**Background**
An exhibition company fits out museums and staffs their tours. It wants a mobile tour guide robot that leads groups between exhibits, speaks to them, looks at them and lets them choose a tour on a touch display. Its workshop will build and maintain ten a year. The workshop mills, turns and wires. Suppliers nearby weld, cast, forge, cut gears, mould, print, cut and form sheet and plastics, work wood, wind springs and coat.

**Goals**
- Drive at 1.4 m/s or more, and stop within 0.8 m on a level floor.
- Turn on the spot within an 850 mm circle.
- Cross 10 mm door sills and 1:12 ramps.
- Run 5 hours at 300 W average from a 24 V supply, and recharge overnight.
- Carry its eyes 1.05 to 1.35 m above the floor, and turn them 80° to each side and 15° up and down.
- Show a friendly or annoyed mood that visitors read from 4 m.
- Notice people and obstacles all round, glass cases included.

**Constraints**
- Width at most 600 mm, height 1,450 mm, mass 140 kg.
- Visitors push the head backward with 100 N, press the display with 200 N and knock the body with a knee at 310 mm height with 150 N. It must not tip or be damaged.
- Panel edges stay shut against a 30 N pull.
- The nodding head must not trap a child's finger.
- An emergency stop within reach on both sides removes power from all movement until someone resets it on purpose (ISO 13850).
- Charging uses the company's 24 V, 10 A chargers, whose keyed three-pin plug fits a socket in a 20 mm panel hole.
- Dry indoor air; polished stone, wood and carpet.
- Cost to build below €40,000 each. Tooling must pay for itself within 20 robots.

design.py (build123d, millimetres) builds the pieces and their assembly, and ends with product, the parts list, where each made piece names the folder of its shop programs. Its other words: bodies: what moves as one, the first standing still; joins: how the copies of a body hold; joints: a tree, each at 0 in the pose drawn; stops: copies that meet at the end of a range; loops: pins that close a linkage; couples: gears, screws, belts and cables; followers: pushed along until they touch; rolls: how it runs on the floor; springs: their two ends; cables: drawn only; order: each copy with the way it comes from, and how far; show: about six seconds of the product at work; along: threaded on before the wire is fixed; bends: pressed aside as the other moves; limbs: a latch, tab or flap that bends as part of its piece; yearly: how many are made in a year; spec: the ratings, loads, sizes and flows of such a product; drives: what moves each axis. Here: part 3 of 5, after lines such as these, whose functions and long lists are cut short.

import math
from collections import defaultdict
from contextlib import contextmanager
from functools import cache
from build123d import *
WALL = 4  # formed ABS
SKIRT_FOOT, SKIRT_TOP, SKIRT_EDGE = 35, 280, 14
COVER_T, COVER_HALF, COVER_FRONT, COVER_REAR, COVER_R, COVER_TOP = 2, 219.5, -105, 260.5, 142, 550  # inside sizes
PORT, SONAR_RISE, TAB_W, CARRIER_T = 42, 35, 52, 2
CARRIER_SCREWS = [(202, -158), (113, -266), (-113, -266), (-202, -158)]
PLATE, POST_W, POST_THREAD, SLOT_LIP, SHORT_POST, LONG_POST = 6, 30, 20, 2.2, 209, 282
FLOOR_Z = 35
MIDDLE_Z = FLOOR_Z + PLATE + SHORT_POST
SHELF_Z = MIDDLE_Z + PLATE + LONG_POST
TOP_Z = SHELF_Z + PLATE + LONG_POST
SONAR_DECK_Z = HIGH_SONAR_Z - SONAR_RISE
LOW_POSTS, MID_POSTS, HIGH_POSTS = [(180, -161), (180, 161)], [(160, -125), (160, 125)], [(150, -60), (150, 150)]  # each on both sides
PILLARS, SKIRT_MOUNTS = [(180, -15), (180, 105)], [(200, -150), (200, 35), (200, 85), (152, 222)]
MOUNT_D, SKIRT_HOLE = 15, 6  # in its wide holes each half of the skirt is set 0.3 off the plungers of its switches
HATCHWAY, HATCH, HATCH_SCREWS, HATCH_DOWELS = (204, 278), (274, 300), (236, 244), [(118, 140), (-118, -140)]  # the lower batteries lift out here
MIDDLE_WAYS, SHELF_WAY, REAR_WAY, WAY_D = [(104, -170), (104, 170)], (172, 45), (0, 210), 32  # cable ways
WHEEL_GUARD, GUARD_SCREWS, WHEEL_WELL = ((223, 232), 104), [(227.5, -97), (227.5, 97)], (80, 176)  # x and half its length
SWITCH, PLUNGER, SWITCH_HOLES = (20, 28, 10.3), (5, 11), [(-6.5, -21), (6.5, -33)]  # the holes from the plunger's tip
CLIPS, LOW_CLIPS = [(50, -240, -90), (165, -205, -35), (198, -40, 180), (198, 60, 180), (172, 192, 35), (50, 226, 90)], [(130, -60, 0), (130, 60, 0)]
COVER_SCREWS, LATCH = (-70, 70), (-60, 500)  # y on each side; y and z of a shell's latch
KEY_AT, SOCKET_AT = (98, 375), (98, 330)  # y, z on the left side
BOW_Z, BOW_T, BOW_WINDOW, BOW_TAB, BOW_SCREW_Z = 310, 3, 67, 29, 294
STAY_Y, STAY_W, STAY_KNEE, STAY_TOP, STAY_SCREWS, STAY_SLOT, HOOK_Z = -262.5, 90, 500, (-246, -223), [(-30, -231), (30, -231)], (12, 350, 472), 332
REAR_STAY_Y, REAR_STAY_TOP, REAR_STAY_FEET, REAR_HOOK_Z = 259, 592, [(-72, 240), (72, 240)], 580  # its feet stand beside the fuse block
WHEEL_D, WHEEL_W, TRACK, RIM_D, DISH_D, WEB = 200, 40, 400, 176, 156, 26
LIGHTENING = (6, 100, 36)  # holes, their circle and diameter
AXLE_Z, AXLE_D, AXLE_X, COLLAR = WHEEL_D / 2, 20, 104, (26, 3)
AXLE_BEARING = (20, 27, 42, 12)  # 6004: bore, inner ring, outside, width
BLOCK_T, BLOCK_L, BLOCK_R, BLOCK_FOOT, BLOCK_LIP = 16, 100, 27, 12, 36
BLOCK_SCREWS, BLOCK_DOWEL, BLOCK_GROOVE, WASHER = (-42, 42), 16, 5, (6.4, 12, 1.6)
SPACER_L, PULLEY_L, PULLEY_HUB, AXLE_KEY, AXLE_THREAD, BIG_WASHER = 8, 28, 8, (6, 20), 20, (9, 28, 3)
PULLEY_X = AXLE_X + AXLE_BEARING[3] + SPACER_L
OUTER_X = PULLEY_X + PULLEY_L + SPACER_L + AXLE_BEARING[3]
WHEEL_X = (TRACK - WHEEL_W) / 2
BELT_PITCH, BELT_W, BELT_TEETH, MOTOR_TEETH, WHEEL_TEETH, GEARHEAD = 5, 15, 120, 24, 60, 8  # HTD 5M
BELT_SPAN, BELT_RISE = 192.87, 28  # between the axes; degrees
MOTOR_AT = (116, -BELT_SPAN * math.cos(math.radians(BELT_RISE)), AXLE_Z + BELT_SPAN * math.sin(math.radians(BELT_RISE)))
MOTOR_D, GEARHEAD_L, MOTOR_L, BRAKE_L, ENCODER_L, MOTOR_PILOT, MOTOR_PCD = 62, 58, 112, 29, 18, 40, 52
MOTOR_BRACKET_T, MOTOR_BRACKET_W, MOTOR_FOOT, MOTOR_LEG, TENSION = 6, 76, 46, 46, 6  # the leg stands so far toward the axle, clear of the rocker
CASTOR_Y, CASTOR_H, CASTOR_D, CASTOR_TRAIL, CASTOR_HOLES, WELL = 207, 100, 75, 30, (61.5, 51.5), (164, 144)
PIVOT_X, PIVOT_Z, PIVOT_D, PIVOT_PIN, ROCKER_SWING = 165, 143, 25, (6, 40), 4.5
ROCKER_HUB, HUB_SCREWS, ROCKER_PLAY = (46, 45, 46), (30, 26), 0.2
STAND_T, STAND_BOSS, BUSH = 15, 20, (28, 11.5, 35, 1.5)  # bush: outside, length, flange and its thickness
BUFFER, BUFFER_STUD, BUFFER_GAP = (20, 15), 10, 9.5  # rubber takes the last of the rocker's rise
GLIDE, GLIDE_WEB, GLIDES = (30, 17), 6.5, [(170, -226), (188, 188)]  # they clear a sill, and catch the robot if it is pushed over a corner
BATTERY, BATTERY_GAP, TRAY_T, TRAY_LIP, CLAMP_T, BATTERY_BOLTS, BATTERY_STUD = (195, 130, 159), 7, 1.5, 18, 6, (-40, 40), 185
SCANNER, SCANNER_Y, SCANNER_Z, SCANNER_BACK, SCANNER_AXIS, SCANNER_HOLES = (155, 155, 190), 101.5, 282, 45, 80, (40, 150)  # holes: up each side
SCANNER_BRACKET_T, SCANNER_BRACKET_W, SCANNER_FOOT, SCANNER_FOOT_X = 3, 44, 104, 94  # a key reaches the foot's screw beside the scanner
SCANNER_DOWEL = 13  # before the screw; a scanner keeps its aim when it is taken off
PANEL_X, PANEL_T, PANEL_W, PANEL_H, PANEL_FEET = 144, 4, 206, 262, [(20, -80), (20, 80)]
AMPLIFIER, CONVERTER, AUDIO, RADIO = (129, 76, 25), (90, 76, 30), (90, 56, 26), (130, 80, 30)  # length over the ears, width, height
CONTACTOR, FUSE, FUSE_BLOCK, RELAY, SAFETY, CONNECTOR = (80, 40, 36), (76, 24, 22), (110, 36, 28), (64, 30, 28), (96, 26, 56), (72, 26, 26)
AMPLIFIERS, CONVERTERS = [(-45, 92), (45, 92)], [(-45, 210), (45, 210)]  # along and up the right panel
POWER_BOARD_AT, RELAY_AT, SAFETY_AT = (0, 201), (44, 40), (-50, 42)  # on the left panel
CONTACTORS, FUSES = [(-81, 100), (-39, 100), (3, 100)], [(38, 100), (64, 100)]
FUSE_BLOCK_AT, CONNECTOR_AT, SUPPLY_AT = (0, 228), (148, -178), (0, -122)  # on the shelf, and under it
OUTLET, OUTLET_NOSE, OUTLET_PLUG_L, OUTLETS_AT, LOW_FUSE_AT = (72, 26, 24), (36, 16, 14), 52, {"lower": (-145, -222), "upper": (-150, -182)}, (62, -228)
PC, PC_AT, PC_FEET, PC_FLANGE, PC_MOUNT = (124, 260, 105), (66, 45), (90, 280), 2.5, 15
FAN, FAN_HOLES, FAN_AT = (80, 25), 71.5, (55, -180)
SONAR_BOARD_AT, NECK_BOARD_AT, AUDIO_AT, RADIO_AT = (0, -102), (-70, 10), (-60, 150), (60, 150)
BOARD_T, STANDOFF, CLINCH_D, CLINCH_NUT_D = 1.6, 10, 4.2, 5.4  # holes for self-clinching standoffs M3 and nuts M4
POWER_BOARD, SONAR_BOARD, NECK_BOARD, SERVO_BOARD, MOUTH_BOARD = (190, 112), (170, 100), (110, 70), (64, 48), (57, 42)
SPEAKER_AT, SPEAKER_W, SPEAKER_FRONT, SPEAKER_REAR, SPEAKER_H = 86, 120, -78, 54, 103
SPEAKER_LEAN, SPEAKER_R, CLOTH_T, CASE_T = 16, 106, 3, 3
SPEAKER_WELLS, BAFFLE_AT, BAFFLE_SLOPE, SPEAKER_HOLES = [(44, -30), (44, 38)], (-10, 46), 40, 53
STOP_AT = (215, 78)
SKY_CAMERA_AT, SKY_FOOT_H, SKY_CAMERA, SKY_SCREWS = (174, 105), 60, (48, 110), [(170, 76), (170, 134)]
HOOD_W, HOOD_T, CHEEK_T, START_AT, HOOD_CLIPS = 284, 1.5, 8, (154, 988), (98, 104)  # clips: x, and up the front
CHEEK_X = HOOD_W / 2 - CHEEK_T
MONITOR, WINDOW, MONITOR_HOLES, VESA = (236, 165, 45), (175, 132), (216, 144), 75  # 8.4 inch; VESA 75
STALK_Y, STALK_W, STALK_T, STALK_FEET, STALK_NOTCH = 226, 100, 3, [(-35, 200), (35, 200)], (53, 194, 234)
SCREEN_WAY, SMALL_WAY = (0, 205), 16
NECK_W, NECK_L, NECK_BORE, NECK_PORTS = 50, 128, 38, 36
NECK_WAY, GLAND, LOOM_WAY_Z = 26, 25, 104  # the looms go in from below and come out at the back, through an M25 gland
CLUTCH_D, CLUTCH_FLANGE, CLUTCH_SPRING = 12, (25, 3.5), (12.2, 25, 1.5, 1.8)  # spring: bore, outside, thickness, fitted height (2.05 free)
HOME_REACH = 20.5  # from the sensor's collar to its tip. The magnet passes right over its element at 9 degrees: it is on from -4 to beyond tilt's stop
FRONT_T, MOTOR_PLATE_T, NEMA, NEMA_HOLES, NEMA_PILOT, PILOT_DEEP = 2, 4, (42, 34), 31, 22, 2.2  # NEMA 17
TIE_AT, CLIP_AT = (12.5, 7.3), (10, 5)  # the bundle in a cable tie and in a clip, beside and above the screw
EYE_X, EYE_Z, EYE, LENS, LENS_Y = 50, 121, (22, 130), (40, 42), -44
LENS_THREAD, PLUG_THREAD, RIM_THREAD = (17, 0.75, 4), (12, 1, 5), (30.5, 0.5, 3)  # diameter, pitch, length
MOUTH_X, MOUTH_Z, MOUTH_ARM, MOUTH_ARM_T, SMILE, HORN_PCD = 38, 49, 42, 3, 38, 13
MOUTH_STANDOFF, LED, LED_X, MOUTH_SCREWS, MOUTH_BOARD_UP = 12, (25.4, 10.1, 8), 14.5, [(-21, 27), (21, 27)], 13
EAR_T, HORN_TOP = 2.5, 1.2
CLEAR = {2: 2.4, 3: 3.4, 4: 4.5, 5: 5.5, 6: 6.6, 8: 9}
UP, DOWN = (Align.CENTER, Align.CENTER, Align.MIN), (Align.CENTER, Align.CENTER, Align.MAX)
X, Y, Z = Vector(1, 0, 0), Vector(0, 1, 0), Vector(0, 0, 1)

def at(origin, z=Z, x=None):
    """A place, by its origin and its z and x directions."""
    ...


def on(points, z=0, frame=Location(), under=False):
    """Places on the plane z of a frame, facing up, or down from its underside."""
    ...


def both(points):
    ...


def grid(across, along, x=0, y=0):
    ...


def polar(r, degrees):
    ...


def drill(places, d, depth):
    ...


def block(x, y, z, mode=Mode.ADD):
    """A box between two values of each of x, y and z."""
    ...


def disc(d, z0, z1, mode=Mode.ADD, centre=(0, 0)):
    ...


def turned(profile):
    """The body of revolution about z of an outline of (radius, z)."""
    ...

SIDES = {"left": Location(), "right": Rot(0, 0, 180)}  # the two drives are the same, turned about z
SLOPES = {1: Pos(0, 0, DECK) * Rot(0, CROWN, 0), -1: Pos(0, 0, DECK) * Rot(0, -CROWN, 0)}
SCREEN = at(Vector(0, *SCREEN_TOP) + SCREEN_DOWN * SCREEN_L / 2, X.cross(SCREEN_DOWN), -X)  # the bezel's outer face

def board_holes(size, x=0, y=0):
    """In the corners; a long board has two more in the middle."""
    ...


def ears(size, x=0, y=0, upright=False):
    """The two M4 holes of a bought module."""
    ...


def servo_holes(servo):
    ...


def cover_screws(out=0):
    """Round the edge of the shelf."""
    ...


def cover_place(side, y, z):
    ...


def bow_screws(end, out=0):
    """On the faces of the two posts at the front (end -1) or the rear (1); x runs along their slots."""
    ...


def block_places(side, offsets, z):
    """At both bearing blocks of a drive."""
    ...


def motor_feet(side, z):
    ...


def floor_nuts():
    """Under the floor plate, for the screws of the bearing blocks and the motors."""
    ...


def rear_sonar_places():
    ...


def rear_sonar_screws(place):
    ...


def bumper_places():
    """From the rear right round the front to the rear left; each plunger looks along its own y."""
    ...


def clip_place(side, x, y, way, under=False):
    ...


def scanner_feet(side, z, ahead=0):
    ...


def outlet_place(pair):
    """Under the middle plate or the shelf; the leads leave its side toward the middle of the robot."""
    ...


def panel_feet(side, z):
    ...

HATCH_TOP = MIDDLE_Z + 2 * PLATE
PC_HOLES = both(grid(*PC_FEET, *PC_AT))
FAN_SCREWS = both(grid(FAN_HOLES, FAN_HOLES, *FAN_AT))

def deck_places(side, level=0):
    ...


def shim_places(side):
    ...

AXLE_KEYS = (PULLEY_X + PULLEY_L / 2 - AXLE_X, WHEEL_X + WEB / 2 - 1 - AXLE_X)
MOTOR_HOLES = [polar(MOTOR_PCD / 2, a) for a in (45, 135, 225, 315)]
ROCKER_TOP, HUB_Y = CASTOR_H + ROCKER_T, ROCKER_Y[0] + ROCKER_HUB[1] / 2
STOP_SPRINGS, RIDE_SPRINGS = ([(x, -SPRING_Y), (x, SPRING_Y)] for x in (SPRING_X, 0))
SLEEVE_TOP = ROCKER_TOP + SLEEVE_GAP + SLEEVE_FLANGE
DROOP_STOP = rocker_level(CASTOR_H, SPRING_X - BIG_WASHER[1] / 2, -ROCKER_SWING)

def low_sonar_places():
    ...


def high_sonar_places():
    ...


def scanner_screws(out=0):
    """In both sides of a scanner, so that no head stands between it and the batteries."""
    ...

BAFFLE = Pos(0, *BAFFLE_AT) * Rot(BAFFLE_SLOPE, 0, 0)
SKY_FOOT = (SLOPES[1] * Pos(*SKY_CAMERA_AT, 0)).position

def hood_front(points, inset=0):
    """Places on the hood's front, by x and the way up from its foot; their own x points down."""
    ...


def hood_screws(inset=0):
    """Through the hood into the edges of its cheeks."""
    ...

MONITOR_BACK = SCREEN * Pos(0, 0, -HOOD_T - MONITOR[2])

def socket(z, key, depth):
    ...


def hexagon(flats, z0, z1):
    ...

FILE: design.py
def make_slot_nut():
    """Its shoulders bear on the slot's lips at z = 0; the slot runs along x."""
    side = [(3.9, 0.8), (3.9, 0), (6.75, 0), (6.75, -2.2), (3.45, -5.5)]
    with BuildPart() as nut:
        with BuildSketch(Plane.YZ):
            Polygon(*side, *[(-y, z) for y, z in side[::-1]], align=None)
        extrude(amount=8, both=True)
        disc(6, -6, 1, Mode.SUBTRACT)
    return nut.part


def make_set_screw(d, length):
    with BuildPart() as screw:
        turned([(0, -length), (0.38 * d, -length), (d / 2, 0.12 * d - length), (d / 2, 0), (0, 0)])
        socket(0, d / 2, 0.4 * length)
    return screw.part


def make_nut(d, flats, height, collar=0):
    with BuildPart() as nut:
        hexagon(flats, 0, height)
        if collar:
            disc(0.9 * flats, height, height + collar)
        disc(d, 0, height + collar, Mode.SUBTRACT)
    return nut.part


def make_ring(bore, outside, height):
    with BuildPart() as ring:
        disc(outside, 0, height)
        disc(bore, 0, height, Mode.SUBTRACT)
    return ring.part


def make_pin(d, length):
    with BuildPart() as pin:
        disc(d, 0, length)
        chamfer(pin.edges().filter_by(GeomType.CIRCLE), 0.1 * d)
    return pin.part


def make_stud(d, length):
    with BuildPart() as stud:
        disc(d, -length, 0)
    return stud.part


def make_spring_pin(d, length):
    r = d / 2
    with BuildPart() as pin:
        turned([(0.6 * r, 0), (r - 0.25, 0), (r, -0.5), (r, 0.5 - length), (r - 0.25, -length), (0.6 * r, -length)])
        block((0, d), (-0.2, 0.2), (-length, 0), Mode.SUBTRACT)
    return pin.part


def make_disc_spring():
    bore, outside, t, height = CLUTCH_SPRING
    a, b = bore / 2, outside / 2
    with BuildPart() as spring:
        turned([(b, 0), (b, t), (a + 1, height), (a, height), (a, height - t), (b - 1, 0)])
    return spring.part


def make_bush():
    """Its flange stands on z = 0."""
    outside, length, flange, t = BUSH
    with BuildPart() as bush:
        disc(outside, t - length, 0)
        disc(flange, 0, t)
        disc(PIVOT_D + 0.04, t - length, t, Mode.SUBTRACT)
    return bush.part


def make_glide():
    d, height = GLIDE
    with BuildPart() as glide:
        disc(d, 0, height)
        fillet(glide.edges().group_by(Axis.Z)[-1], 5)
        disc(CLEAR[6], 0, height, Mode.SUBTRACT)
        disc(12, GLIDE_WEB, height, Mode.SUBTRACT)
    return glide.part


def make_key(width, length):
    with BuildPart() as key:
        with BuildSketch():
            SlotOverall(length, width)
        extrude(amount=width)
    return key.part


def bearing_ring(face, race, width):
    """Between the radius of its seat and that of its race."""
    edge = face + math.copysign(0.3, race - face)
    with BuildPart() as ring:
        turned([(race, 0), (edge, 0), (face, 0.3), (face, width - 0.3), (edge, width), (race, width)])
    return ring.part


def make_inner_ring(bearing):
    return bearing_ring(bearing[0] / 2, bearing[1] / 2, bearing[3])


def make_outer_ring(bearing):
    return bearing_ring(bearing[2] / 2, bearing[1] / 2 + 0.05, bearing[3])


def make_grommet(hole, bore, panel_t):
    """The panel lies between z = 0 and -panel_t."""
    r, flange = hole / 2, hole / 2 + (2 if hole > 30 else min(1.1, hole / 16))
    with BuildPart() as grommet:
        turned([(bore / 2, 2), (flange, 2), (flange, 0), (r, 0), (r, -panel_t), (flange, -panel_t), (flange, -panel_t - 2), (bore / 2, -panel_t - 2)])
    return grommet.part


def make_gland():
    with BuildPart() as gland:
        disc(GLAND, -9, 0)
        hexagon(30, 0, 7.2)
        disc(25.8, 7.2, 10)
        hexagon(30, 10, 21)
        turned([(0, 21), (14.5, 21), (14, 25), (11, 30), (0, 30)])
        disc(18, -9, 30, Mode.SUBTRACT)
    return gland.part


def make_cable_tie():
    """Its screw eye lies on z = 0; the bundle runs along y."""
    with BuildPart() as tie:
        disc(8.8, 0, 1.8)
        block((0, 4.4), (-3, 3), (0, 1.8))
        block((4.4, 9), (-4.4, 4.4), (0, 6.4))
        with Locations(at((TIE_AT[0], 0, TIE_AT[1]), Y)):
            Cylinder(4.7, 3.6)
            Cylinder(3.5, 10, mode=Mode.SUBTRACT)
        disc(4.4, 0, 1.8, Mode.SUBTRACT)
    return tie.part


def make_cable_clip():
    """Its foot lies on z = 0; the cable runs along y."""
    with BuildPart() as clip:
        block((-5, CLIP_AT[0]), (-5, 5), (0, 2.4))
        with Locations(at((CLIP_AT[0], 0, CLIP_AT[1]), Y)):
            Cylinder(CLIP_AT[1], 10)
            Cylinder(CLIP_AT[1] - 1.2, 10, mode=Mode.SUBTRACT)
        disc(4.3, 0, 2.4, Mode.SUBTRACT)
    return clip.part


def make_clinch_nut(d, shank, body, height):
    with BuildPart() as nut:
        turned([(d / 2, -0.9), (shank / 2, -0.9), (shank / 2, 0), (body / 2, 0), (body / 2, height), (d / 2, height)])
    return nut.part


def make_buffer():
    """An M6 stud below."""
    r, height = BUFFER[0] / 2, BUFFER[1]
    with BuildPart() as buffer:
        turned([(0, -BUFFER_STUD), (3, -BUFFER_STUD), (3, 0), (r, 0), (r, 2), (r - 1.5, height), (0, height)])
    return buffer.part


def make_rubber_mount(height):
    """An M4 stud below, and an M4 hole above."""
    r = MOUNT_D / 2
    with BuildPart() as mount:
        turned([(0, -10), (2, -10), (2, 0), (r, 0), (r, 1.5), (r - 1, height / 2), (r, height - 1.5), (r, height), (0, height)])
        disc(4, height - 4, height, Mode.SUBTRACT)
    return mount.part


def pulley_radius(teeth):
    return teeth * BELT_PITCH / 2 / math.pi


def make_pulley(teeth, bore, key, key_top, hub, screw, flange=0):
    """HTD 5M for a 15 belt: hub from z = 0, then the teeth; keyway on +x, set screw on +y."""
    tip = pulley_radius(teeth) - 0.57
    with BuildPart() as pulley:
        with BuildSketch(Plane.XY.offset(PULLEY_HUB + flange)):
            Circle(tip)
            with PolarLocations(tip, teeth):
                SlotOverall(4.4, 3.3, mode=Mode.SUBTRACT)
        extrude(amount=PULLEY_L - PULLEY_HUB - 2 * flange)
        disc(hub, 0, PULLEY_HUB)
        for z in (PULLEY_HUB, PULLEY_L - flange) * bool(flange):
            disc(2 * tip + 5, z, z + flange)
        disc(bore, 0, PULLEY_L, Mode.SUBTRACT)
        block((0, key_top), (-key / 2, key / 2), (0, PULLEY_L), Mode.SUBTRACT)
        drill([at((0, hub / 2, PULLEY_HUB / 2), Y)], screw, hub / 2)
    return pulley.part


def make_wheel_pulley():
    """Without flanges, so the belt slides on from the side."""
    return make_pulley(WHEEL_TEETH, AXLE_D, AXLE_KEY[0], AXLE_D / 2 + 2.8, 50, 6)


def make_motor_pulley():
    return make_pulley(MOTOR_TEETH, 12, 4, 7.8, 27, 5, 1.5)


def make_wheel_hub():
    count, circle, d = LIGHTENING
    with BuildPart() as hub:
        turned([(AXLE_D / 2 + 0.5, 0), (RIM_D / 2, 0), (RIM_D / 2, WHEEL_W), (DISH_D / 2, WHEEL_W), (DISH_D / 2 - 4, WEB), (AXLE_D / 2, WEB), (AXLE_D / 2, 0.5)])
        drill(on([polar(circle / 2, 360 / count * k + 30) for k in range(count)], WEB), d, WEB)
        block((0, AXLE_D / 2 + 2.8), (-AXLE_KEY[0] / 2, AXLE_KEY[0] / 2), (0, WEB), Mode.SUBTRACT)
    return hub.part


def make_tyre():
    with BuildPart() as tyre:
        disc(WHEEL_D, 0, WHEEL_W)
        fillet(tyre.edges().filter_by(GeomType.CIRCLE), 6)
        disc(RIM_D, 0, WHEEL_W, Mode.SUBTRACT)
    return tyre.part


def make_belt():
    """From the wheel's pulley at the origin to the motor's on +x; drawn to the land between its teeth"""
    big, small = pulley_radius(WHEEL_TEETH), pulley_radius(MOTOR_TEETH)
    a = math.degrees(math.acos((big - small) / BELT_SPAN))
    with BuildPart() as belt:
        for out, mode in ((1.2, Mode.ADD), (-0.57, Mode.SUBTRACT)):
            far = lambda angle: (BELT_SPAN + polar(small + out, angle)[0], polar(small + out, angle)[1])
            with BuildSketch():
                with BuildLine():
                    ThreePointArc(*[polar(big + out, angle) for angle in (a, 180, -a)])
                    ThreePointArc(far(-a), far(0), far(a))
                    for s in (a, -a):
                        Line(polar(big + out, s), far(s))
                make_face()
            extrude(amount=BELT_W / 2, both=True, mode=mode)
    return belt.part


MOTOR_BACK = -GEARHEAD_L - MOTOR_L


def make_gearmotor_case():
    with BuildPart() as case:
        turned([(4.1, MOTOR_BACK), (MOTOR_D / 2, MOTOR_BACK), (MOTOR_D / 2, -GEARHEAD_L - 6), (MOTOR_D / 2 - 3, -GEARHEAD_L - 6), (MOTOR_D / 2 - 3, -GEARHEAD_L),
                (MOTOR_D / 2, -GEARHEAD_L), (MOTOR_D / 2, 0), (MOTOR_PILOT / 2, 0), (MOTOR_PILOT / 2, 2), (6.05, 2), (6.05, -30), (4.1, -30)])
        drill(on(MOTOR_HOLES), 5, 10)
    return case.part


def make_gearmotor_output():
    with BuildPart() as shaft:
        turned([(0, -20), (4.2, -20), (4.2, -29.5), (6, -29.5), (6, 35.5), (5.5, 36), (0, 36)])
        with BuildSketch(Plane.YZ.offset(3.5)):
            with Locations((0, 22)):
                SlotOverall(20, 4, rotation=90)
        extrude(amount=4, mode=Mode.SUBTRACT)
    return shaft.part


def make_gearmotor_rotor():
    """The armature's shaft, with the brake's disc and the encoder's wheel."""
    with BuildPart() as rotor:
        disc(8, MOTOR_BACK - BRAKE_L - 12, -20.5)
        disc(40, MOTOR_BACK - 5.1, MOTOR_BACK - 0.1)
        disc(26, MOTOR_BACK - BRAKE_L - 9, MOTOR_BACK - BRAKE_L - 8)
    return rotor.part


def make_gearmotor_brake():
    with BuildPart() as brake:
        disc(56, MOTOR_BACK - BRAKE_L, MOTOR_BACK - 5.3)
        for a in (90, 210, 330):
            disc(5.5, MOTOR_BACK - 5.3, MOTOR_BACK, centre=polar(24, a))
        disc(9, MOTOR_BACK - BRAKE_L, MOTOR_BACK, Mode.SUBTRACT)
    return brake.part


def make_gearmotor_encoder():
    top = MOTOR_BACK - BRAKE_L
    with BuildPart() as encoder:
        disc(34, top - ENCODER_L, top)
        block((-15, 15), (0, 26), (top - ENCODER_L, top))
        disc(29, top - ENCODER_L + 2, top, Mode.SUBTRACT)
    return encoder.part


CASTOR_AXLE = at((0, CASTOR_TRAIL, CASTOR_D / 2 - CASTOR_H), X)


def make_castor_plate():
    with BuildPart() as plate:
        with BuildSketch():
            RectangleRounded(77, 67, 6)
        extrude(amount=-2.5)
        turned([(0, -2.5), (18, -2.5), (23, -6.5), (5, -6.5), (5, -14.2), (7.4, -14.2), (4.8, -16.6), (0, -16.6)])
        drill(on(grid(*CASTOR_HOLES)), 8.2, 2.5)
    return plate.part


def make_castor_fork():
    axle = CASTOR_D / 2 - CASTOR_H
    with BuildPart() as fork:
        with BuildSketch(Plane.YZ):
            Polygon((-25, -11.5), (-25, -20), (CASTOR_TRAIL - 8, axle - 7), (CASTOR_TRAIL + 10, axle - 7), (CASTOR_TRAIL + 10, axle + 4), (25, -11.5), align=None)
        extrude(amount=18.5, both=True)
        block((-16, 16), (-50, 50), (-CASTOR_H, -14), Mode.SUBTRACT)
        turned([(0, -11.5), (25, -11.5), (23, -6.6), (0, -6.6)])
        disc(10.2, -15, 0, Mode.SUBTRACT)
        with Locations(CASTOR_AXLE):
            Cylinder(4, 44)
        with Locations(CASTOR_AXLE * Pos(0, 0, 21), CASTOR_AXLE * Pos(0, 0, -21)):
            Cylinder(6.5, 5)
    return fork.part


def make_castor_wheel():
    """About its own axle."""
    with BuildPart() as wheel:
        Cylinder(CASTOR_D / 2, 25)
        fillet(wheel.edges().filter_by(GeomType.CIRCLE), 4)
        for s in (1, -1):
            disc(50, s * 5, s * 13, Mode.SUBTRACT)
        Cylinder(9, 31.6)
        Cylinder(4.1, 32, mode=Mode.SUBTRACT)
    return wheel.part


BATTERY_POLES = {"-": (-78, 40), "+": (78, 40)}


def make_battery():
    with BuildPart() as battery:
        Box(*BATTERY, align=UP)
        fillet(battery.edges(), 4)
        for pole in BATTERY_POLES.values():
            disc(16, BATTERY[2], BATTERY[2] + 11, centre=pole)
        block((-62, 62), (-18, 28), (BATTERY[2] - 14, BATTERY[2]), Mode.SUBTRACT)  # its carrying handle lies folded in the lid
        with BuildSketch(Plane.XY.offset(BATTERY[2] - 1)):
            with Locations((0, -18)):
                Rectangle(124, 26, align=(Align.CENTER, Align.MIN))
                Rectangle(108, 16, align=(Align.CENTER, Align.MIN), mode=Mode.SUBTRACT)
        extrude(amount=-6)
    return battery.part


SCANNER_WINDOW = 68  # height of the dark window; the beam sweeps 11 above the scanner's lower end


def make_scanner_body():
    """Hung upside down; its back lies on y = 0 and it looks to -y."""
    w, d, h = SCANNER
    with BuildPart() as body:
        block((-w / 2, w / 2), (-d, 0), (SCANNER_WINDOW, h))
        fillet(body.edges().filter_by(Axis.Z).group_by(Axis.Y)[0], 30)
        fillet(body.edges().group_by(Axis.Z)[-1], 6)
        block((-w / 2, w / 2), (-SCANNER_BACK, 0), (0, SCANNER_WINDOW))
        drill(scanner_screws(), 5, 10)
    return body.part


def make_scanner_window():
    with BuildPart() as window:
        with Locations((0, -SCANNER_AXIS, 0)):
            Cone(58, 72, SCANNER_WINDOW, align=UP)
        block((-80, 80), (-SCANNER_BACK, 0), (0, SCANNER_WINDOW), Mode.SUBTRACT)
    return window.part


def make_sonar():
    """Electrostatic transducer; its flange lies on z = 0."""
    with BuildPart() as sonar:
        turned([(0, -9), (17, -9), (19.2, -7), (19.2, 0), (21.5, 0), (21.5, 2), (18, 2), (18, 1.2), (0, 1.2)])
    return sonar.part


def make_bumper_switch():
    """The plunger's tip lies at the origin; drawn in one piece with it"""
    (w, length, h), (d, out) = SWITCH, PLUNGER
    with BuildPart() as switch:
        block((-w / 2, w / 2), (-out - length, -out), (0, h))
        fillet(switch.edges().filter_by(Axis.Z), 2)
        with Locations(at((0, 0, h / 2), Y)):
            Cylinder(d / 2, out, align=DOWN)
        chamfer(switch.edges().group_by(Axis.Y)[-1], 1.5)
        block((-w / 2 - 8, w / 2 + 8), (-27.25, -26.75), (2.75, 7.55))  # a tab on each side
        drill(on(SWITCH_HOLES, h), 3.1, h)
    return switch.part


def make_module(size, fins=0, aerial=0):
    """A bought electrical unit on a base with two ears; a terminal strip runs along its +y side."""
    length, width, height = size
    with BuildPart() as unit:
        Box(length, width, 3, align=UP)
        block((11 - length / 2, length / 2 - 11), (-width / 2, width / 2 - 10), (3, height))
        block((16 - length / 2, length / 2 - 16), (width / 2 - 10, width / 2), (3, 14))
        for k in range(fins):
            y = (k + 0.5) * (width - 14) / fins - width / 2 + 2
            block((-length / 2, length / 2), (y - 2, y + 2), (height - 8, height), Mode.SUBTRACT)
        if aerial:
            disc(9, height, height + aerial, centre=(length / 2 - 22, 0))
        drill(on(ears(size), 3), CLEAR[4], 3)
    return unit.part


def make_battery_socket():
    """On a base with two ears; its contacts lie sunk, beside a key."""
    (length, width, height), (x, y, deep) = OUTLET, OUTLET_NOSE
    with BuildPart() as outlet:
        Box(length, width, 3, align=UP)
        Box(length - 26, width, height, align=UP)
        block((-x / 2, x / 2), (-y / 2, y / 2), (height - deep, height), Mode.SUBTRACT)
        block((-2, 2), (y / 2 - 3, y / 2), (height - deep, height))
        drill(on(ears(OUTLET), 3), CLEAR[4], 3)
    return outlet.part


def make_battery_plug():
    """As it sits in its socket."""
    (x, y, deep), mouth = OUTLET_NOSE, OUTLET[2]
    with BuildPart() as grip:
        block((-x / 2 - 3, x / 2 + 3), (-y / 2 - 3, y / 2 + 3), (mouth, OUTLET_PLUG_L))
        fillet(grip.edges().filter_by(Axis.Z), 4)
        block((-x / 2, x / 2), (-y / 2, y / 2), (mouth - deep, mouth))
        block((-2, 2), (y / 2 - 3, y / 2), (mouth - deep, mouth), Mode.SUBTRACT)
    return grip.part


def make_computer():
    w, length, h = PC
    with BuildPart() as pc:
        Box(*PC, align=UP)
        fillet(pc.edges().filter_by(Axis.Y).group_by(Axis.Z)[-1], 4)
        Box(w, PC_FEET[1] + 18, PC_FLANGE, align=UP)
        for k in range(6):  # slots for its cards, and air slots at the front
            x = 18 * k - 45
            block((x - 6, x + 6), (length / 2 - 3, length / 2), (20, h - 12), Mode.SUBTRACT)
            block((x - 3, x + 3), (-length / 2, 3 - length / 2), (20, h - 20), Mode.SUBTRACT)
        drill(on(grid(*PC_FEET), PC_FLANGE), CLEAR[4], PC_FLANGE)
    return pc.part


def make_fan():
    side, t = FAN
    with BuildPart() as fan:
        Box(side, side, t, align=UP)
        fillet(fan.edges().filter_by(Axis.Z), 4)
        disc(side - 3.6, 0, t, Mode.SUBTRACT)
        disc(35, 0, t)
        for z in (0, t - 1.5):  # a finger guard on each side
            with BuildSketch(Plane.XY.offset(z)):
                for r, mode in zip((32, 30.5, 24.5, 23), (Mode.ADD, Mode.SUBTRACT) * 2):
                    Circle(r, mode=mode)
                for turn in (45, 135):
                    Rectangle(side, 3, rotation=turn)
            extrude(amount=1.5)
        with Locations((0, 0, t / 2)), PolarLocations(26.5, 7), Locations(Rot(35, 0, 0)):
            Box(20, 18, 1)
        drill(on(grid(FAN_HOLES, FAN_HOLES), t), 4.3, t)
    return fan.part


BUTTON_TRAVEL = 3


def make_panel_body(thread, collar, height, deep):
    """The part of a switch or socket that goes through a panel from the front."""
    with BuildPart() as body:
        turned([(0, -deep), (thread / 2 - 1, -deep), (thread / 2 - 1, -12), (thread / 2, -12), (thread / 2, 0), (collar / 2, 0), (collar / 2, height - 1), (collar / 2 - 1, height), (0, height)])
    return body.part


def make_button_body(thread, collar, height, deep):
    with BuildPart() as body:
        add(make_panel_body(thread, collar, height, deep))
        disc(thread / 2 + 0.2, -8, height, Mode.SUBTRACT)
    return body.part


def make_button_cap(thread, d, z0, z1):
    with BuildPart() as cap:
        disc(d, z0, z1)
        fillet(cap.edges().group_by(Axis.Z)[-1], (z1 - z0) / 3)
        disc(thread / 2, -8 + BUTTON_TRAVEL, z0)
    return cap.part


def make_key_switch():
    """With its key drawn out."""
    with BuildPart() as switch:
        add(make_panel_body(22, 30, 9, 22))
        block((-1.5, 1.5), (10, 12.7), (-1.2, 0))
        block((-1, 1), (-4, 4), (3, 9), Mode.SUBTRACT)
        block((-10, 10), (-10, -8), (-22, -14), Mode.SUBTRACT)
    return switch.part


def make_key_contacts():
    with BuildPart() as contacts:
        block((-15, 15), (-20, 20), (-45, -16))
        disc(20, -22, -16, Mode.SUBTRACT)
        block((-10, 10), (-10, -8), (-22, -16))
    return contacts.part


def make_charging_socket():
    """Three sunk female contacts and a keyway."""
    with BuildPart() as jack:
        add(make_panel_body(20, 24, 6, 20))
        with BuildSketch(Plane.XY.offset(6)):
            Circle(8.5)
            Circle(7, mode=Mode.SUBTRACT)
            with Locations((0, 6.5)):
                Rectangle(2.4, 3)
            with Locations((-3.8, 0), (3.8, 0), (0, -3.8)):
                Circle(1.3)
        extrude(amount=-12, mode=Mode.SUBTRACT)
    return jack.part


def make_loudspeaker():
    with BuildPart() as speaker:
        with BuildSketch():
            RectangleRounded(63, 63, 5)
        extrude(amount=1)
        turned([(0, -33), (22.5, -33), (22.5, -19), (25, -19), (29.5, 0), (31, 0), (31, 2), (27, 2.5), (10, -14), (0, -11)])
        turned_away = Face(Wire.make_polygon([(0, 0, -11), (10, 0, -14), (27, 0, 2.5), (0, 0, 2.5)]))
        revolve(turned_away, Axis.Z, mode=Mode.SUBTRACT)
        drill(on(grid(SPEAKER_HOLES, SPEAKER_HOLES), 1), 3.6, 1)
    return speaker.part


def make_ceiling_camera():
    with BuildPart() as camera:
        disc(SKY_CAMERA[0], 0, SKY_CAMERA[1])
        fillet(camera.edges().filter_by(GeomType.CIRCLE), 3)
        disc(6.35, 0, 8, Mode.SUBTRACT)
        drill([Pos(0, 0, SKY_CAMERA[1])], *LENS_THREAD[::2])
    return camera.part


def make_ceiling_lens():
    with BuildPart() as lens:
        turned([(0, 0), (10, 0), (10, 20), (13, 25), (13, 33), (11, 33), (11, 30), (0, 31)])
        disc(LENS_THREAD[0], -LENS_THREAD[2], 0)
    return lens.part


def make_monitor():
    """Its glass lies on z = 0."""
    with BuildPart() as monitor:
        Box(*MONITOR, align=DOWN)
        chamfer(monitor.edges().group_by(Axis.Z)[0], 8)
        drill(on(grid(*MONITOR_HOLES)) + on(grid(VESA, VESA), -MONITOR[2], under=True), 4, 8)
    return monitor.part


def make_stepper():
    with BuildPart() as motor:
        Box(NEMA[0], NEMA[0], NEMA[1], align=DOWN)
        chamfer(motor.edges().filter_by(Axis.Z), 4.5)
        disc(NEMA_PILOT, 0, 2)
        disc(5.2, -12, 2, Mode.SUBTRACT)
        drill(on(grid(NEMA_HOLES, NEMA_HOLES)), 3, 4.5)
    return motor.part


def make_stepper_shaft():
    with BuildPart() as shaft:
        turned([(0, -11.8), (2.5, -11.8), (2.5, 23.7), (2.2, 24), (0, 24)])
        block((-3, 3), (2, 3), (9, 24), Mode.SUBTRACT)
    return shaft.part


def make_home_sensor():
    """Its collar seats on z = 0; the element lies 1 inside the tip."""
    with BuildPart() as sensor:
        disc(4, -HOME_REACH, 0)
        disc(5, 0, 6.5)
    return sensor.part

def make_servo_case(servo):
    """The underside of its ears lies on z = 0; the output is z."""
    length, width, over, _, across, top, bottom, middle, collar, collar_h, spline, _ = servo
    with BuildPart() as case:
        block((-middle - length / 2, length / 2 - middle), (-width / 2, width / 2), (-bottom, top))
        fillet(case.edges().filter_by(Axis.Z), width / 20)
        block((-middle - over / 2, over / 2 - middle), (-width / 2, width / 2), (0, EAR_T))
        disc(collar, top, top + collar_h)
        disc(spline + 0.2, top - 3, top + collar_h, Mode.SUBTRACT)
        drill(on(servo_holes(servo), EAR_T), 3.4 if across else 2.2, EAR_T)
    return case.part


def make_servo_output(servo, horn):
    """The splined output with its aluminium disc horn screwed on."""
    top, collar_h, spline, spline_h = servo[5], servo[9], servo[10], servo[11]
    face = top + collar_h + spline_h + HORN_TOP
    with BuildPart() as output:
        disc(spline, top - 2.8, face)
        disc(spline + 2.4, top + collar_h + 0.5, face)
        disc(horn, face - 2.5, face)
        if servo[4]:
            drill(on(both([(HORN_PCD / 2, 0)]), face), 3, 2.5)
    return output.part


EYE_BACK = at((0, 0, -EYE[1]), -Z, X)


def make_eye_camera():
    """Looks along z; the lens seats on z = 0."""
    with BuildPart() as camera:
        Box(EYE[0], EYE[0], EYE[1], align=DOWN)
        chamfer(camera.edges().filter_by(Axis.Z), 1)
        drill([Location()], *LENS_THREAD[::2])
        drill([EYE_BACK], *PLUG_THREAD[::2])
    return camera.part


def make_eye_plug():
    with BuildPart() as plug:
        turned([(0, 0), (8, 0), (8, 12), (6, 13), (6, 22), (3.5, 28), (0, 28)])
        disc(PLUG_THREAD[0], -PLUG_THREAD[2], 0)
    return plug.part


def make_eye_lens():
    r, h = LENS[0] / 2, LENS[1]
    with BuildPart() as lens:
        turned([(0, 0), (13, 0), (13, 4), (r - 2, 6), (r - 2, 15), (r - 3, 15), (r - 3, 18), (r - 1, 18), (r - 1, 30), (r - 2, 30), (r - 2, 33), (0, 33)])
        disc(LENS_THREAD[0], -LENS_THREAD[2], 0)
        drill([Pos(0, 0, 33)], *RIM_THREAD[::2])
    return lens.part


def make_eye_rim():
    r, h = LENS[0] / 2, LENS[1]
    with BuildPart() as rim:
        turned([(10, 33), (11, 33), (11, 30), (RIM_THREAD[0] / 2, 30), (RIM_THREAD[0] / 2, 33), (r, 33), (r, h), (r - 2, h), (r - 2, h - 2), (r - 5, h - 3), (r - 5, h - 5), (10, h - 7)])
    return rim.part


def make_eye_glass():
    with BuildPart() as glass:
        with BuildSketch(Plane.XZ):
            with BuildLine():
                Polyline((0, 38), (0, 30), (11, 30), (11, 33), (10, 33), (10, 35))
                TangentArc((0, 38), (10, 35), tangent=(1, 0))
            make_face()
        revolve(axis=Axis.Z)
    return glass.part


def make_led_bar():
    with BuildPart() as bar:
        Box(*LED, align=UP)
        with Locations((0, 0, LED[2])), GridLocations(2.54, 1, 10, 1):
            Box(1.8, 5, 0.2, align=DOWN, mode=Mode.SUBTRACT)
    return bar.part


# ================================================================ Fitting, in the order of assembly
PLACES, BODIES, JOINS, STOPS, ORDER, SCREWS = defaultdict(list), defaultdict(list, base=[]), [], [], [], {}
BENCHES = [ORDER]


def axis_of(place, way=Z):
    return (place * Pos(way)).position - place.position


def listed(vector):
    return [round(v, 4) + 0.0 for v in vector]


def copy(piece, place, body=None):
    PLACES[piece].append(place)
    name = f"{piece}-{len(PLACES[piece])}"
    if body:
        BODIES[body].append(name)
    return name


def put(names, way, travel=0, **more):
    """way: where they come from, or a list of straight moves from their place outward."""
    moves = {"path": [listed(move) for move in way]} if isinstance(way, list) else {"from": listed(way), "travel": travel}
    BENCHES[-1].append({"put": names, **moves, **more})


def fit(piece, places, body=None, way=None, travel=30, join=None):
    """Puts copies of a piece, each along its own z unless a way is given; join is (copy, kind)."""
    steps, names = defaultdict(list), []
    for place in places if isinstance(places, list) else [places]:
        names.append(copy(piece, place, body))
        steps[tuple(listed(way or axis_of(place)))].append(names[-1])
    for along, together in steps.items():
        put(together, along, travel)
    if join:
        JOINS.extend([name, *join] for name in names)
    return names if isinstance(places, list) else names[0]


def unit(parts, place, way=None, travel=40):
    """A bought unit of several parts: (piece, body) or (piece, body, its place in the unit)."""
    names = [copy(piece, place * shift[0] if shift else place, body) for piece, body, *shift in parts]
    put(names, way or axis_of(place), travel)
    return names


def screw(kind, d, length, places, body=None):
    """Every screw and stud that has no lock nut is set with medium threadlocker."""
    SCREWS[name := f"{kind} screw M{d}x{length}"] = (kind, d, length)
    return fit(name, places, body, travel=length + 5)


@contextmanager
def bench(name, way, travel=0, **more):
    """What is fitted inside is built aside, and then put as one."""
    BENCHES.append([])
    yield
    ORDER.append({"group": name, "steps": BENCHES.pop()})
    put(["@" + name], way, travel, **more)


def bearing(name, place, fixed, turning, seat, way, travel=20):
    outer, inner = unit([(f"{name} outer ring", fixed), (f"{name} inner ring", turning)], place, way, travel)
    JOINS.append([outer, seat, "press"])
    return inner


def panel_part(name, place, panel_t, *moving, body=None):
    unit([(name, body), *moving], place, travel=50)
    fit(f"{name} nut", place * at((0, 0, -panel_t), -Z, X), body, travel=42)


def board(name, size, place, body=None):
    fit(name, place, body)
    screw("Button", 3, 6, on(board_holes(size), BOARD_T, place), body)


def module(name, size, places):
    fit(name, places, travel=45)
    screw("Button", 4, 8, [p for place in places for p in on(ears(size), 3, place)])


def sonars(places, holder):
    for ring, place in zip(fit("Sonar ring", places, travel=12, join=(holder, "snap")), places):
        fit("Sonar", place * Pos(0, 0, 2), travel=15, join=(ring, "press"))


def axle_place(side, x):
    return side * at((x, 0, AXLE_Z), X, Z)


def key_place(side, k):
    return axle_place(side, AXLE_X) * at((AXLE_D / 2 - 3.5, 0, AXLE_KEYS[k]), X, Z)


def bolt_down(piece, places, path):
    """With washers, into the nuts under the floor plate."""
    put([copy("Washer M6", place) for place in places], path)
    put([copy(piece, place * Pos(0, 0, WASHER[2])) for place in places], path)


def fit_drive(hand):
    """The belt goes on over the axle's free end, before the outer block closes the ring."""
    side, wheel, pinion, top = SIDES[hand], f"{hand} wheel", f"{hand} pinion", FLOOR_Z + PLATE
    out, motor, span = axis_of(side, X), side * at(MOTOR_AT, X, Y), Vector(0, *polar(1, 180 - BELT_RISE))
    bolts = block_places(side, BLOCK_SCREWS, top + BLOCK_FOOT)
    with bench(f"{hand} axle", Z, 60):
        fit("Axle", axle_place(side, AXLE_X), wheel)
        with bench(f"{hand} inner block", out, 125):
            seat = fit("Bearing block", side * at((AXLE_X, 0, AXLE_Z), -X, -Y))
            bearing("Axle bearing", axle_place(side, AXLE_X), None, wheel, seat, -out)
        fit("Axle spacer", axle_place(side, PULLEY_X - SPACER_L), wheel, travel=110)
        fit("Axle key", key_place(side, 0), wheel, travel=10)
        fit("Wheel pulley", pulley := axle_place(side, PULLEY_X + PULLEY_L) * Rot(180, 0, 0), wheel, out, 102)
        fit("Set screw M6x16", pulley * at((0, AXLE_D / 2 + 16, PULLEY_HUB / 2), Y), wheel, travel=30)
    bolt_down("Hexagon bolt M6x25", bolts[:2], [Z * 120])
    with bench(f"{hand} motor", Z, 230):
        fit("Motor bracket", side * Pos(MOTOR_AT))
        unit([("Gearmotor", None), ("Gearmotor brake", None), ("Gearmotor encoder", None), ("Gearmotor output", pinion), ("Gearmotor rotor", f"{hand} rotor")], motor, -out, 50)
        screw("Countersunk", 5, 12, on(MOTOR_HOLES, MOTOR_BRACKET_T, motor))
        fit("Motor key", motor * at((3.5, 0, 22), X, Z), pinion, travel=10)
    with bench(f"{hand} belt", [out * 85, Z * 200]):
        fit("Belt", side * at((PULLEY_X + (PULLEY_L - PULLEY_HUB) / 2, 0, AXLE_Z), X, span))
        pulley = motor * at((0, 0, PULLEY_X + PULLEY_L - MOTOR_AT[0]), -Z, X)
        put([copy("Motor pulley", pulley, pinion)], [axis_of(side, -span) * 150, out * 40])
    fit("Set screw M5x8", pulley * at((0, 6 + 8, PULLEY_HUB / 2), Y), pinion, travel=12)
    fit("Axle spacer", axle_place(side, PULLEY_X + PULLEY_L), wheel, travel=75)
    with bench(f"{hand} outer block", [out * 55, Z * 100]):
        seat = fit("Bearing block", side * at((OUTER_X, 0, AXLE_Z), X, Y))
        bearing("Axle bearing", axle_place(side, OUTER_X - AXLE_BEARING[3]), None, wheel, seat, out)
    bolt_down("Hexagon bolt M6x25", bolts[2:], [Z * 120])
    bolt_down("Cap screw M6x20", motor_feet(side, top + MOTOR_BRACKET_T), [Z * 85, out * 120])


def fit_wheel(hand):
    side, wheel, top = SIDES[hand], f"{hand} wheel", FLOOR_Z + PLATE
    fit("Axle spacer", axle_place(side, OUTER_X), wheel, travel=55)
    fit("Axle key", key_place(side, 1), wheel, travel=10)
    unit([("Wheel hub", wheel), ("Tyre", wheel)], axle_place(side, WHEEL_X), travel=70)
    fit("Axle washer", axle_place(side, WHEEL_X + WEB), wheel)
    screw("Button", 8, 20, axle_place(side, WHEEL_X + WEB + BIG_WASHER[2]), wheel)
    fit("Wheel guard", guard := side * Pos(0, 0, top), way=axis_of(side, X))
    screw("Button", 4, 12, on(GUARD_SCREWS, PLATE, guard))


def fit_rocker():
    with bench("rocker", [Z * 3, -Y * 40, Z * 62, -Y * 30, Z * 200]):  # its front arm goes in under the left motor
        fit("Pivot rod", at((PIVOT_X, 0, PIVOT_Z), Y, X), "rocker")
        for end, (_, y), spring in zip(("front", "rear"), LOW_POSTS, STOP_SPRINGS):
            s = math.copysign(1, y)
            with bench(f"{end} stand", s * Y, 80):
                stand = fit("Rocker stand", Pos(0, y, 0))
                fit("Rocker bush", at((PIVOT_X, y + s * STAND_T / 2, PIVOT_Z), s * Y), travel=15, join=(stand, "press"))
            with bench(f"{end} arm", s * Y, 60):
                fit("Castor rocker", Location() if s > 0 else Pos(0, 0, CASTOR_H + ROCKER_TOP) * Rot(180, 0, 0), "rocker")
                hub = fit("Rocker hub", Pos(PIVOT_X, s * HUB_Y, PIVOT_Z), "rocker")
                screw("Button", 8, 30, on(grid(*HUB_SCREWS, PIVOT_X, s * HUB_Y), CASTOR_H, under=True), "rocker")
                unit([("Castor plate", "rocker"), ("Castor fork", f"{end} fork"), ("Castor wheel", f"{end} castor", CASTOR_AXLE)], castor := Pos(0, s * CASTOR_Y, CASTOR_H), -Z, 70)
                screw("Button", 8, 16, on(grid(*CASTOR_HOLES), -2.5, castor, under=True), "rocker")
                fit("Rocker buffer", Pos(0, spring[1], ROCKER_TOP), "rocker", travel=15)
                fit("Stop sleeve", Pos(*spring, 0), f"{end} sleeve", travel=45)
                fit("Rocker spring", Pos(*spring, SLEEVE_TOP), "rocker")
                fit("Spring guide", Pos(*spring, 0), travel=185)
                fit("Stop washer", stop := at((*spring, DROOP_STOP), -Z, X), travel=20)
                fit("Lock nut M8", stop * Pos(0, 0, BIG_WASHER[2]), travel=20)
            fit("Pivot pin", at((PIVOT_X + PIVOT_PIN[1] / 2, s * HUB_Y, PIVOT_Z), X), "rocker", travel=50, join=(hub, "press"))


def fit_tray(place):
    fit("Battery tray", place)
    fit("Battery stud", on([(x, 0) for x in BATTERY_BOLTS], BATTERY_STUD - PLATE, place), travel=15)


def fit_pair(name, lift):
    place, out = PAIRS[name], [Z * lift, -Y * 450]
    clamp = place * Pos(0, 0, TRAY_T + BATTERY[2])
    for turn in (0, 180):
        put([copy("Battery", place * Rot(0, 0, turn) * Pos(0, (BATTERY[1] + BATTERY_GAP) / 2, TRAY_T))], out)
    with bench(f"{name} clamp", out):
        fit("Battery clamp", clamp)
        if name == "upper":
            module("Battery fuse", FUSE, [clamp * Pos(0, 0, CLAMP_T) * Rot(0, 0, 90)])
    put([copy("Lock nut M6", p) for p in on([(x, 0) for x in BATTERY_BOLTS], CLAMP_T, clamp)], out)


def fit_outlet(pair):
    unit([("Battery socket", None), ("Battery plug", None)], outlet_place(pair))
    screw("Button", 4, 8, on(ears(OUTLET), 3, outlet_place(pair)))


def fit_batteries_and_scanners():
    """They go into the finished frame, by the ways on which they are changed; for that, both plugs and both fuses are pulled first."""
    fit_pair("lower", 240)
    with bench("hatch", [Z * 25, -Y * 450]):
        hatch = fit("Battery hatch", Location())
        fit("Short dowel", [p for side in SIDES.values() for p in scanner_feet(side, HATCH_TOP - PLATE, SCANNER_DOWEL)], travel=15, join=(hatch, "press"))
        fit_tray(PAIRS["upper"])
    for place in on(grid(*HATCH_SCREWS), HATCH_TOP):
        put([copy("Button screw M6x12", place)], [Z * 25, Y * math.copysign(220, place.position.Y)])
    fit_pair("upper", 25)
    for end, side in zip(("front", "rear"), SIDES.values()):
        with bench(f"{end} scanner", [Z * 25, axis_of(side, -Y) * 220]):
            unit([("Laser scanner", None), ("Scanner window", None)], scanner := side * Pos(0, -SCANNER_Y, SCANNER_Z))
            for turn in SIDES.values():
                fit("Scanner bracket", bracket := side * Pos(0, -SCANNER_Y - SCANNER_BACK / 2, 0) * turn, way=axis_of(bracket, X))
            screw("Button", 5, 12, [scanner * p for p in scanner_screws(SCANNER_BRACKET_T)])
        screw("Button", 6, 10, scanner_feet(side, HATCH_TOP + SCANNER_BRACKET_T))


def fit_chassis():
    top = FLOOR_Z + PLATE
    floor = fit("Floor plate", Location())
    fit("Short dowel", [p for side in SIDES.values() for p in block_places(side, [-BLOCK_DOWEL], FLOOR_Z)], join=(floor, "press"))
    fit("Clinch nut M6", floor_nuts(), travel=10, join=(floor, "press"))
    fit("Glide", on(both(GLIDES), FLOOR_Z, under=True))
    screw("Button", 6, 12, on(both(GLIDES), FLOOR_Z - GLIDE_WEB, under=True))
    carrier = fit("Sonar carrier", Location())
    screw("Button", 4, 8, on(CARRIER_SCREWS, top + CARRIER_T))
    sonars(low_sonar_places(), carrier)
    for place in rear_sonar_places():
        bracket = fit("Sonar bracket", place, way=Z)
        screw("Button", 4, 8, rear_sonar_screws(place))
        sonars([place], bracket)
    fit_drive("left")
    fit_rocker()
    fit_drive("right")
    for hand in SIDES:
        fit_wheel(hand)
    fit("Rocker spring", on(RIDE_SPRINGS, ROCKER_TOP))  # tied short with wire until the middle plate is down
    fit("Short post", on([(-x, y) for x, y in LOW_POSTS], top))
    screw("Button", 8, 20, on(both(LOW_POSTS), FLOOR_Z, under=True))
    fit_tray(PAIRS["lower"])


def fit_middle():
    top = MIDDLE_Z + PLATE
    with bench("middle plate", Z, 120):
        plate = fit("Middle plate", Location())
        fit("Long post", on(both(MID_POSTS), top))
        screw("Button", 8, 20, on(both(MID_POSTS), MIDDLE_Z, under=True))
        fit("Slot nut", bow_screws(-1, -SLOT_LIP) + bow_screws(1, -SLOT_LIP), way=Z, travel=260)
        fit("Spring pilot", on(RIDE_SPRINGS), way=-Z)
        screw("Button", 8, 20, on(RIDE_SPRINGS, top))
        module("Battery fuse", FUSE, on([LOW_FUSE_AT], MIDDLE_Z, under=True))
        fit_outlet("lower")
        fit("Plate grommet", on(both(MIDDLE_WAYS), top), travel=15, join=(plate, "snap"))
        fit("Skirt mount", on(both(SKIRT_MOUNTS), top))
        fit("Bumper switch", bumper_places())
        screw("Cap", 3, 16, [p for place in bumper_places() for p in on(SWITCH_HOLES, SWITCH[2], place)])
        fit("Short dowel", on(HATCH_DOWELS, MIDDLE_Z), travel=15, join=(plate, "press"))
        fit("Cable clip", clips := [clip_place(s, *clip, clip in LOW_CLIPS) for s in (1, -1) for clip in CLIPS + LOW_CLIPS], travel=15)
        screw("Button", 4, 8, [place * Pos(0, 0, 2.4) for place in clips])
    screw("Button", 8, 20, on(both(LOW_POSTS) + STOP_SPRINGS, top))
    with bench("power panel", Z, 300):
        panel_name = fit("Power panel", Pos(0, 0, top))
        fit("Standoff M3x10", on(board_holes(POWER_BOARD, *POWER_BOARD_AT), -PANEL_T, LEFT_PANEL), way=-X, travel=15, join=(panel_name, "press"))
    fit("Amplifier panel", SIDES["right"] * Pos(0, 0, top), travel=300)
    screw("Button", 6, 10, [p for side in SIDES.values() for p in panel_feet(side, top + PANEL_T)])
    board("Power board", POWER_BOARD, BOARDS["power"])
    for name, size, face, points in (("Contactor", CONTACTOR, LEFT_PANEL, CONTACTORS), ("Main fuse", FUSE, LEFT_PANEL, FUSES[:1]),
                                     ("Branch fuse", FUSE, LEFT_PANEL, FUSES[1:]), ("Motor amplifier", AMPLIFIER, RIGHT_PANEL, AMPLIFIERS),
                                     ("Converter 12 V", CONVERTER, RIGHT_PANEL, CONVERTERS[:1]), ("Converter 5 V", CONVERTER, RIGHT_PANEL, CONVERTERS[1:])):
        module(name, size, [p * Rot(0, 0, 90) for p in on(points, 0, face)])
    module("Charge relay", RELAY, on([RELAY_AT], 0, LEFT_PANEL))
    module("Safety relay", SAFETY, on([SAFETY_AT], 0, LEFT_PANEL))


def fit_upper_frame():
    top = SHELF_Z + PLATE
    with bench("shelf", Z, 40):
        shelf = fit("Shelf", Location())
        fit("Long post", on(both(HIGH_POSTS), top))
        screw("Button", 8, 20, on(both(HIGH_POSTS), SHELF_Z, under=True))
        fit("Pillar", on(both(PILLARS), top))
        screw("Button", 6, 16, on(both(PILLARS), SHELF_Z, under=True))
        fit("Plate grommet", on(both([SHELF_WAY]), top), travel=15, join=(shelf, "snap"))
        fit("Computer mount", on(PC_HOLES, top))
        fit("Fan", on(both([FAN_AT]), top))
        screw("Cap", 4, 30, on(FAN_SCREWS, top + FAN[1]))
        module("Fuse block", FUSE_BLOCK, [Pos(*FUSE_BLOCK_AT, top) * Rot(0, 0, 180)])
        fit("Rear stay", Location())
        screw("Button", 4, 8, on(REAR_STAY_FEET, top + BOW_T))
        module("Cover connector", CONNECTOR, on([CONNECTOR_AT], SHELF_Z, under=True))
        module("Supply block", CONNECTOR, on([SUPPLY_AT], SHELF_Z, under=True))
        fit_outlet("upper")
    screw("Button", 8, 20, on(both(MID_POSTS), top))
    fit("Computer", on(both([PC_AT]), top + PC_MOUNT), travel=280)
    screw("Button", 4, 6, on(PC_HOLES, top + PC_MOUNT + PC_FLANGE))
    deck_top = SONAR_DECK_Z + CARRIER_T
    with bench("sonar deck", Z, 165):
        deck = fit("Sonar deck", Location())
        fit("Standoff M3x10", on(board_holes(SONAR_BOARD, *SONAR_BOARD_AT) + board_holes(NECK_BOARD, *NECK_BOARD_AT), SONAR_DECK_Z), way=-Z, travel=15, join=(deck, "press"))
        fit("Clinch nut M4", on(ears(AUDIO, *AUDIO_AT) + ears(RADIO, *RADIO_AT), SONAR_DECK_Z, under=True), travel=10, join=(deck, "press"))
        fit("Deck grommet", on(both([SHELF_WAY]) + [REAR_WAY], deck_top), travel=15, join=(deck, "snap"))
        sonars(high_sonar_places(), deck)
        board("Sonar board", SONAR_BOARD, BOARDS["sonar"])
        board("Neck board", NECK_BOARD, BOARDS["neck"])
        module("Audio amplifier", AUDIO, on([AUDIO_AT], deck_top))
        module("Radio", RADIO, on([RADIO_AT], deck_top))
    screw("Button", 6, 12, on(both(PILLARS), deck_top))
    top = TOP_Z + PLATE
    with bench("top plate", Z, 40):
        plate = fit("Top plate", Location())
        fit("Speaker grommet", on(both([(SPEAKER_AT, 0)]), top), travel=12, join=(plate, "snap"))
        fit("Neck grommet", Pos(0, 0, top), travel=12, join=(plate, "snap"))
        fit("Neck post", Pos(0, 0, top))
        fit("Loom gland", at((0, NECK_W / 2, top + LOOM_WAY_Z), Y), travel=15)
        screw("Button", 5, 16, on(grid(NECK_PORTS, NECK_PORTS), TOP_Z, under=True))
        with bench("screen", Z, 40):
            fit("Screen stalk", Location())
            fit("Touch screen", SCREEN * Pos(0, 0, -HOOD_T))
            screw("Button", 4, 10, on(grid(VESA, VESA), -STALK_T, MONITOR_BACK, under=True))
        screw("Button", 6, 20, on(STALK_FEET, TOP_Z, under=True))
        fit("Lock nut M6", on(STALK_FEET, top + STALK_T), travel=15)
        fit("Screen grommet", Pos(*SCREEN_WAY, top + STALK_T), way=-Z, travel=15, join=(plate, "snap"))
    screw("Countersunk", 8, 20, on(both(HIGH_POSTS), top))
    for name in ("Left shim", "Right shim"):
        fit(name, Location(), travel=15)
    screw("Countersunk", 4, 12, shim_places(1) + shim_places(-1))


def fit_skin():
    fit("Front skirt", Location(), way=-Y, travel=400)
    fit("Rear skirt", Location(), way=Y, travel=260)
    for piece, z in (("Skirt washer", SKIRT_TOP), ("Button screw M4x8", SKIRT_TOP + 1)):
        put([copy(piece, place) for place in on(both(SKIRT_MOUNTS), z)], Z, 200)
    for end, name in ((-1, "Front bow"), (1, "Rear bow")):
        fit(name, Location(), way=end * Y, travel=220)
        screw("Button", 6, 10, bow_screws(end, BOW_T))
    screw("Button", 4, 8, on(STAY_SCREWS, SHELF_Z + PLATE + BOW_T))
    with bench("waist cover", Y, 380):
        cover = fit("Waist cover", Location())
        grommets = fit("Latch grommet", [cover_place(s, *LATCH) for s in (1, -1)], travel=10, join=(cover, "snap"))
        panel_part("Key switch", cover_place(1, *KEY_AT), COVER_T)
        fit("Key contacts", cover_place(1, *KEY_AT), way=-X, travel=15)
        panel_part("Charging socket", cover_place(1, *SOCKET_AT), COVER_T)
    screw("Button", 3, 8, cover_screws(COVER_T))
    for s, hand, grommet in zip((1, -1), ("Left", "Right"), grommets):
        with bench(f"{hand.lower()} shell", s * X, 260):
            shell = fit(f"{hand} shell", Location())
            boss = fit(f"{hand} latch boss", Location(), way=-s * X, join=(shell, "glue"))
            fit(f"{hand} seam hook", Location(), way=Y, join=(shell, "glue"))
            fit(f"{hand} rear hook", Location(), way=-Y, join=(shell, "glue"))
            panel_part("Stop button", SLOPES[s] * Pos(s * STOP_AT[0], STOP_AT[1], 0), WALL, ("Stop button head", f"{hand.lower()} stop"))
        JOINS.append([boss, grommet, "snap"])
        with bench(f"{hand.lower()} speaker", axis_of(SPEAKERS[s]), 30):
            case = fit("Speaker case", SPEAKERS[s])
            fit("Loudspeaker", SPEAKERS[s] * BAFFLE, travel=70)
            fit("Tapping screw", on(grid(SPEAKER_HOLES, SPEAKER_HOLES), 1, SPEAKERS[s] * BAFFLE), travel=15)
        screw("Cap", 4, 20, deck_places(s, CASE_T)[:2])
        fit("Speaker cloth", SPEAKERS[s], way=axis_of(SPEAKERS[s] * BAFFLE), join=(case, "glue"))
    screw("Button", 4, 16, deck_places(-1)[2])
    with bench("ceiling camera", Z, 30):
        fit("Camera foot", Pos(SKY_FOOT))
        unit([("Ceiling camera", None), ("Ceiling lens", None, Pos(0, 0, SKY_CAMERA[1]))], Pos(SKY_FOOT + Z * SKY_FOOT_H))
        fit("Camera screw", at(SKY_FOOT + Z * (SKY_FOOT_H - 5), -Z), travel=60)
    screw("Cap", 4, 20, deck_places(1, 6)[2:])
    with bench("hood", [axis_of(SCREEN) * 18, Z * 190]):  # its lip hooks under the screen
        fit("Screen hood", Location())
        for s, hand, shift in zip((1, -1), SIDES, (0, -2 * CHEEK_X - CHEEK_T)):
            fit("Screen cheek", Pos(shift, 0, 0), way=s * X)
            panel_part("Start button", at((s * (CHEEK_X + CHEEK_T), *START_AT), s * X), CHEEK_T, ("Start button cap", f"{hand} start"))
        screw("Button", 3, 8, hood_screws())
        fit("Cable clip", HOOD_CLIP_PLACES, travel=15)
        screw("Button", 4, 10, hood_front(both([HOOD_CLIPS])))
        fit("Lock nut M4", [place * Pos(0, 0, 2.4) for place in HOOD_CLIP_PLACES], travel=12)
    screw("Button", 4, 8, on(grid(*MONITOR_HOLES), 0, SCREEN))
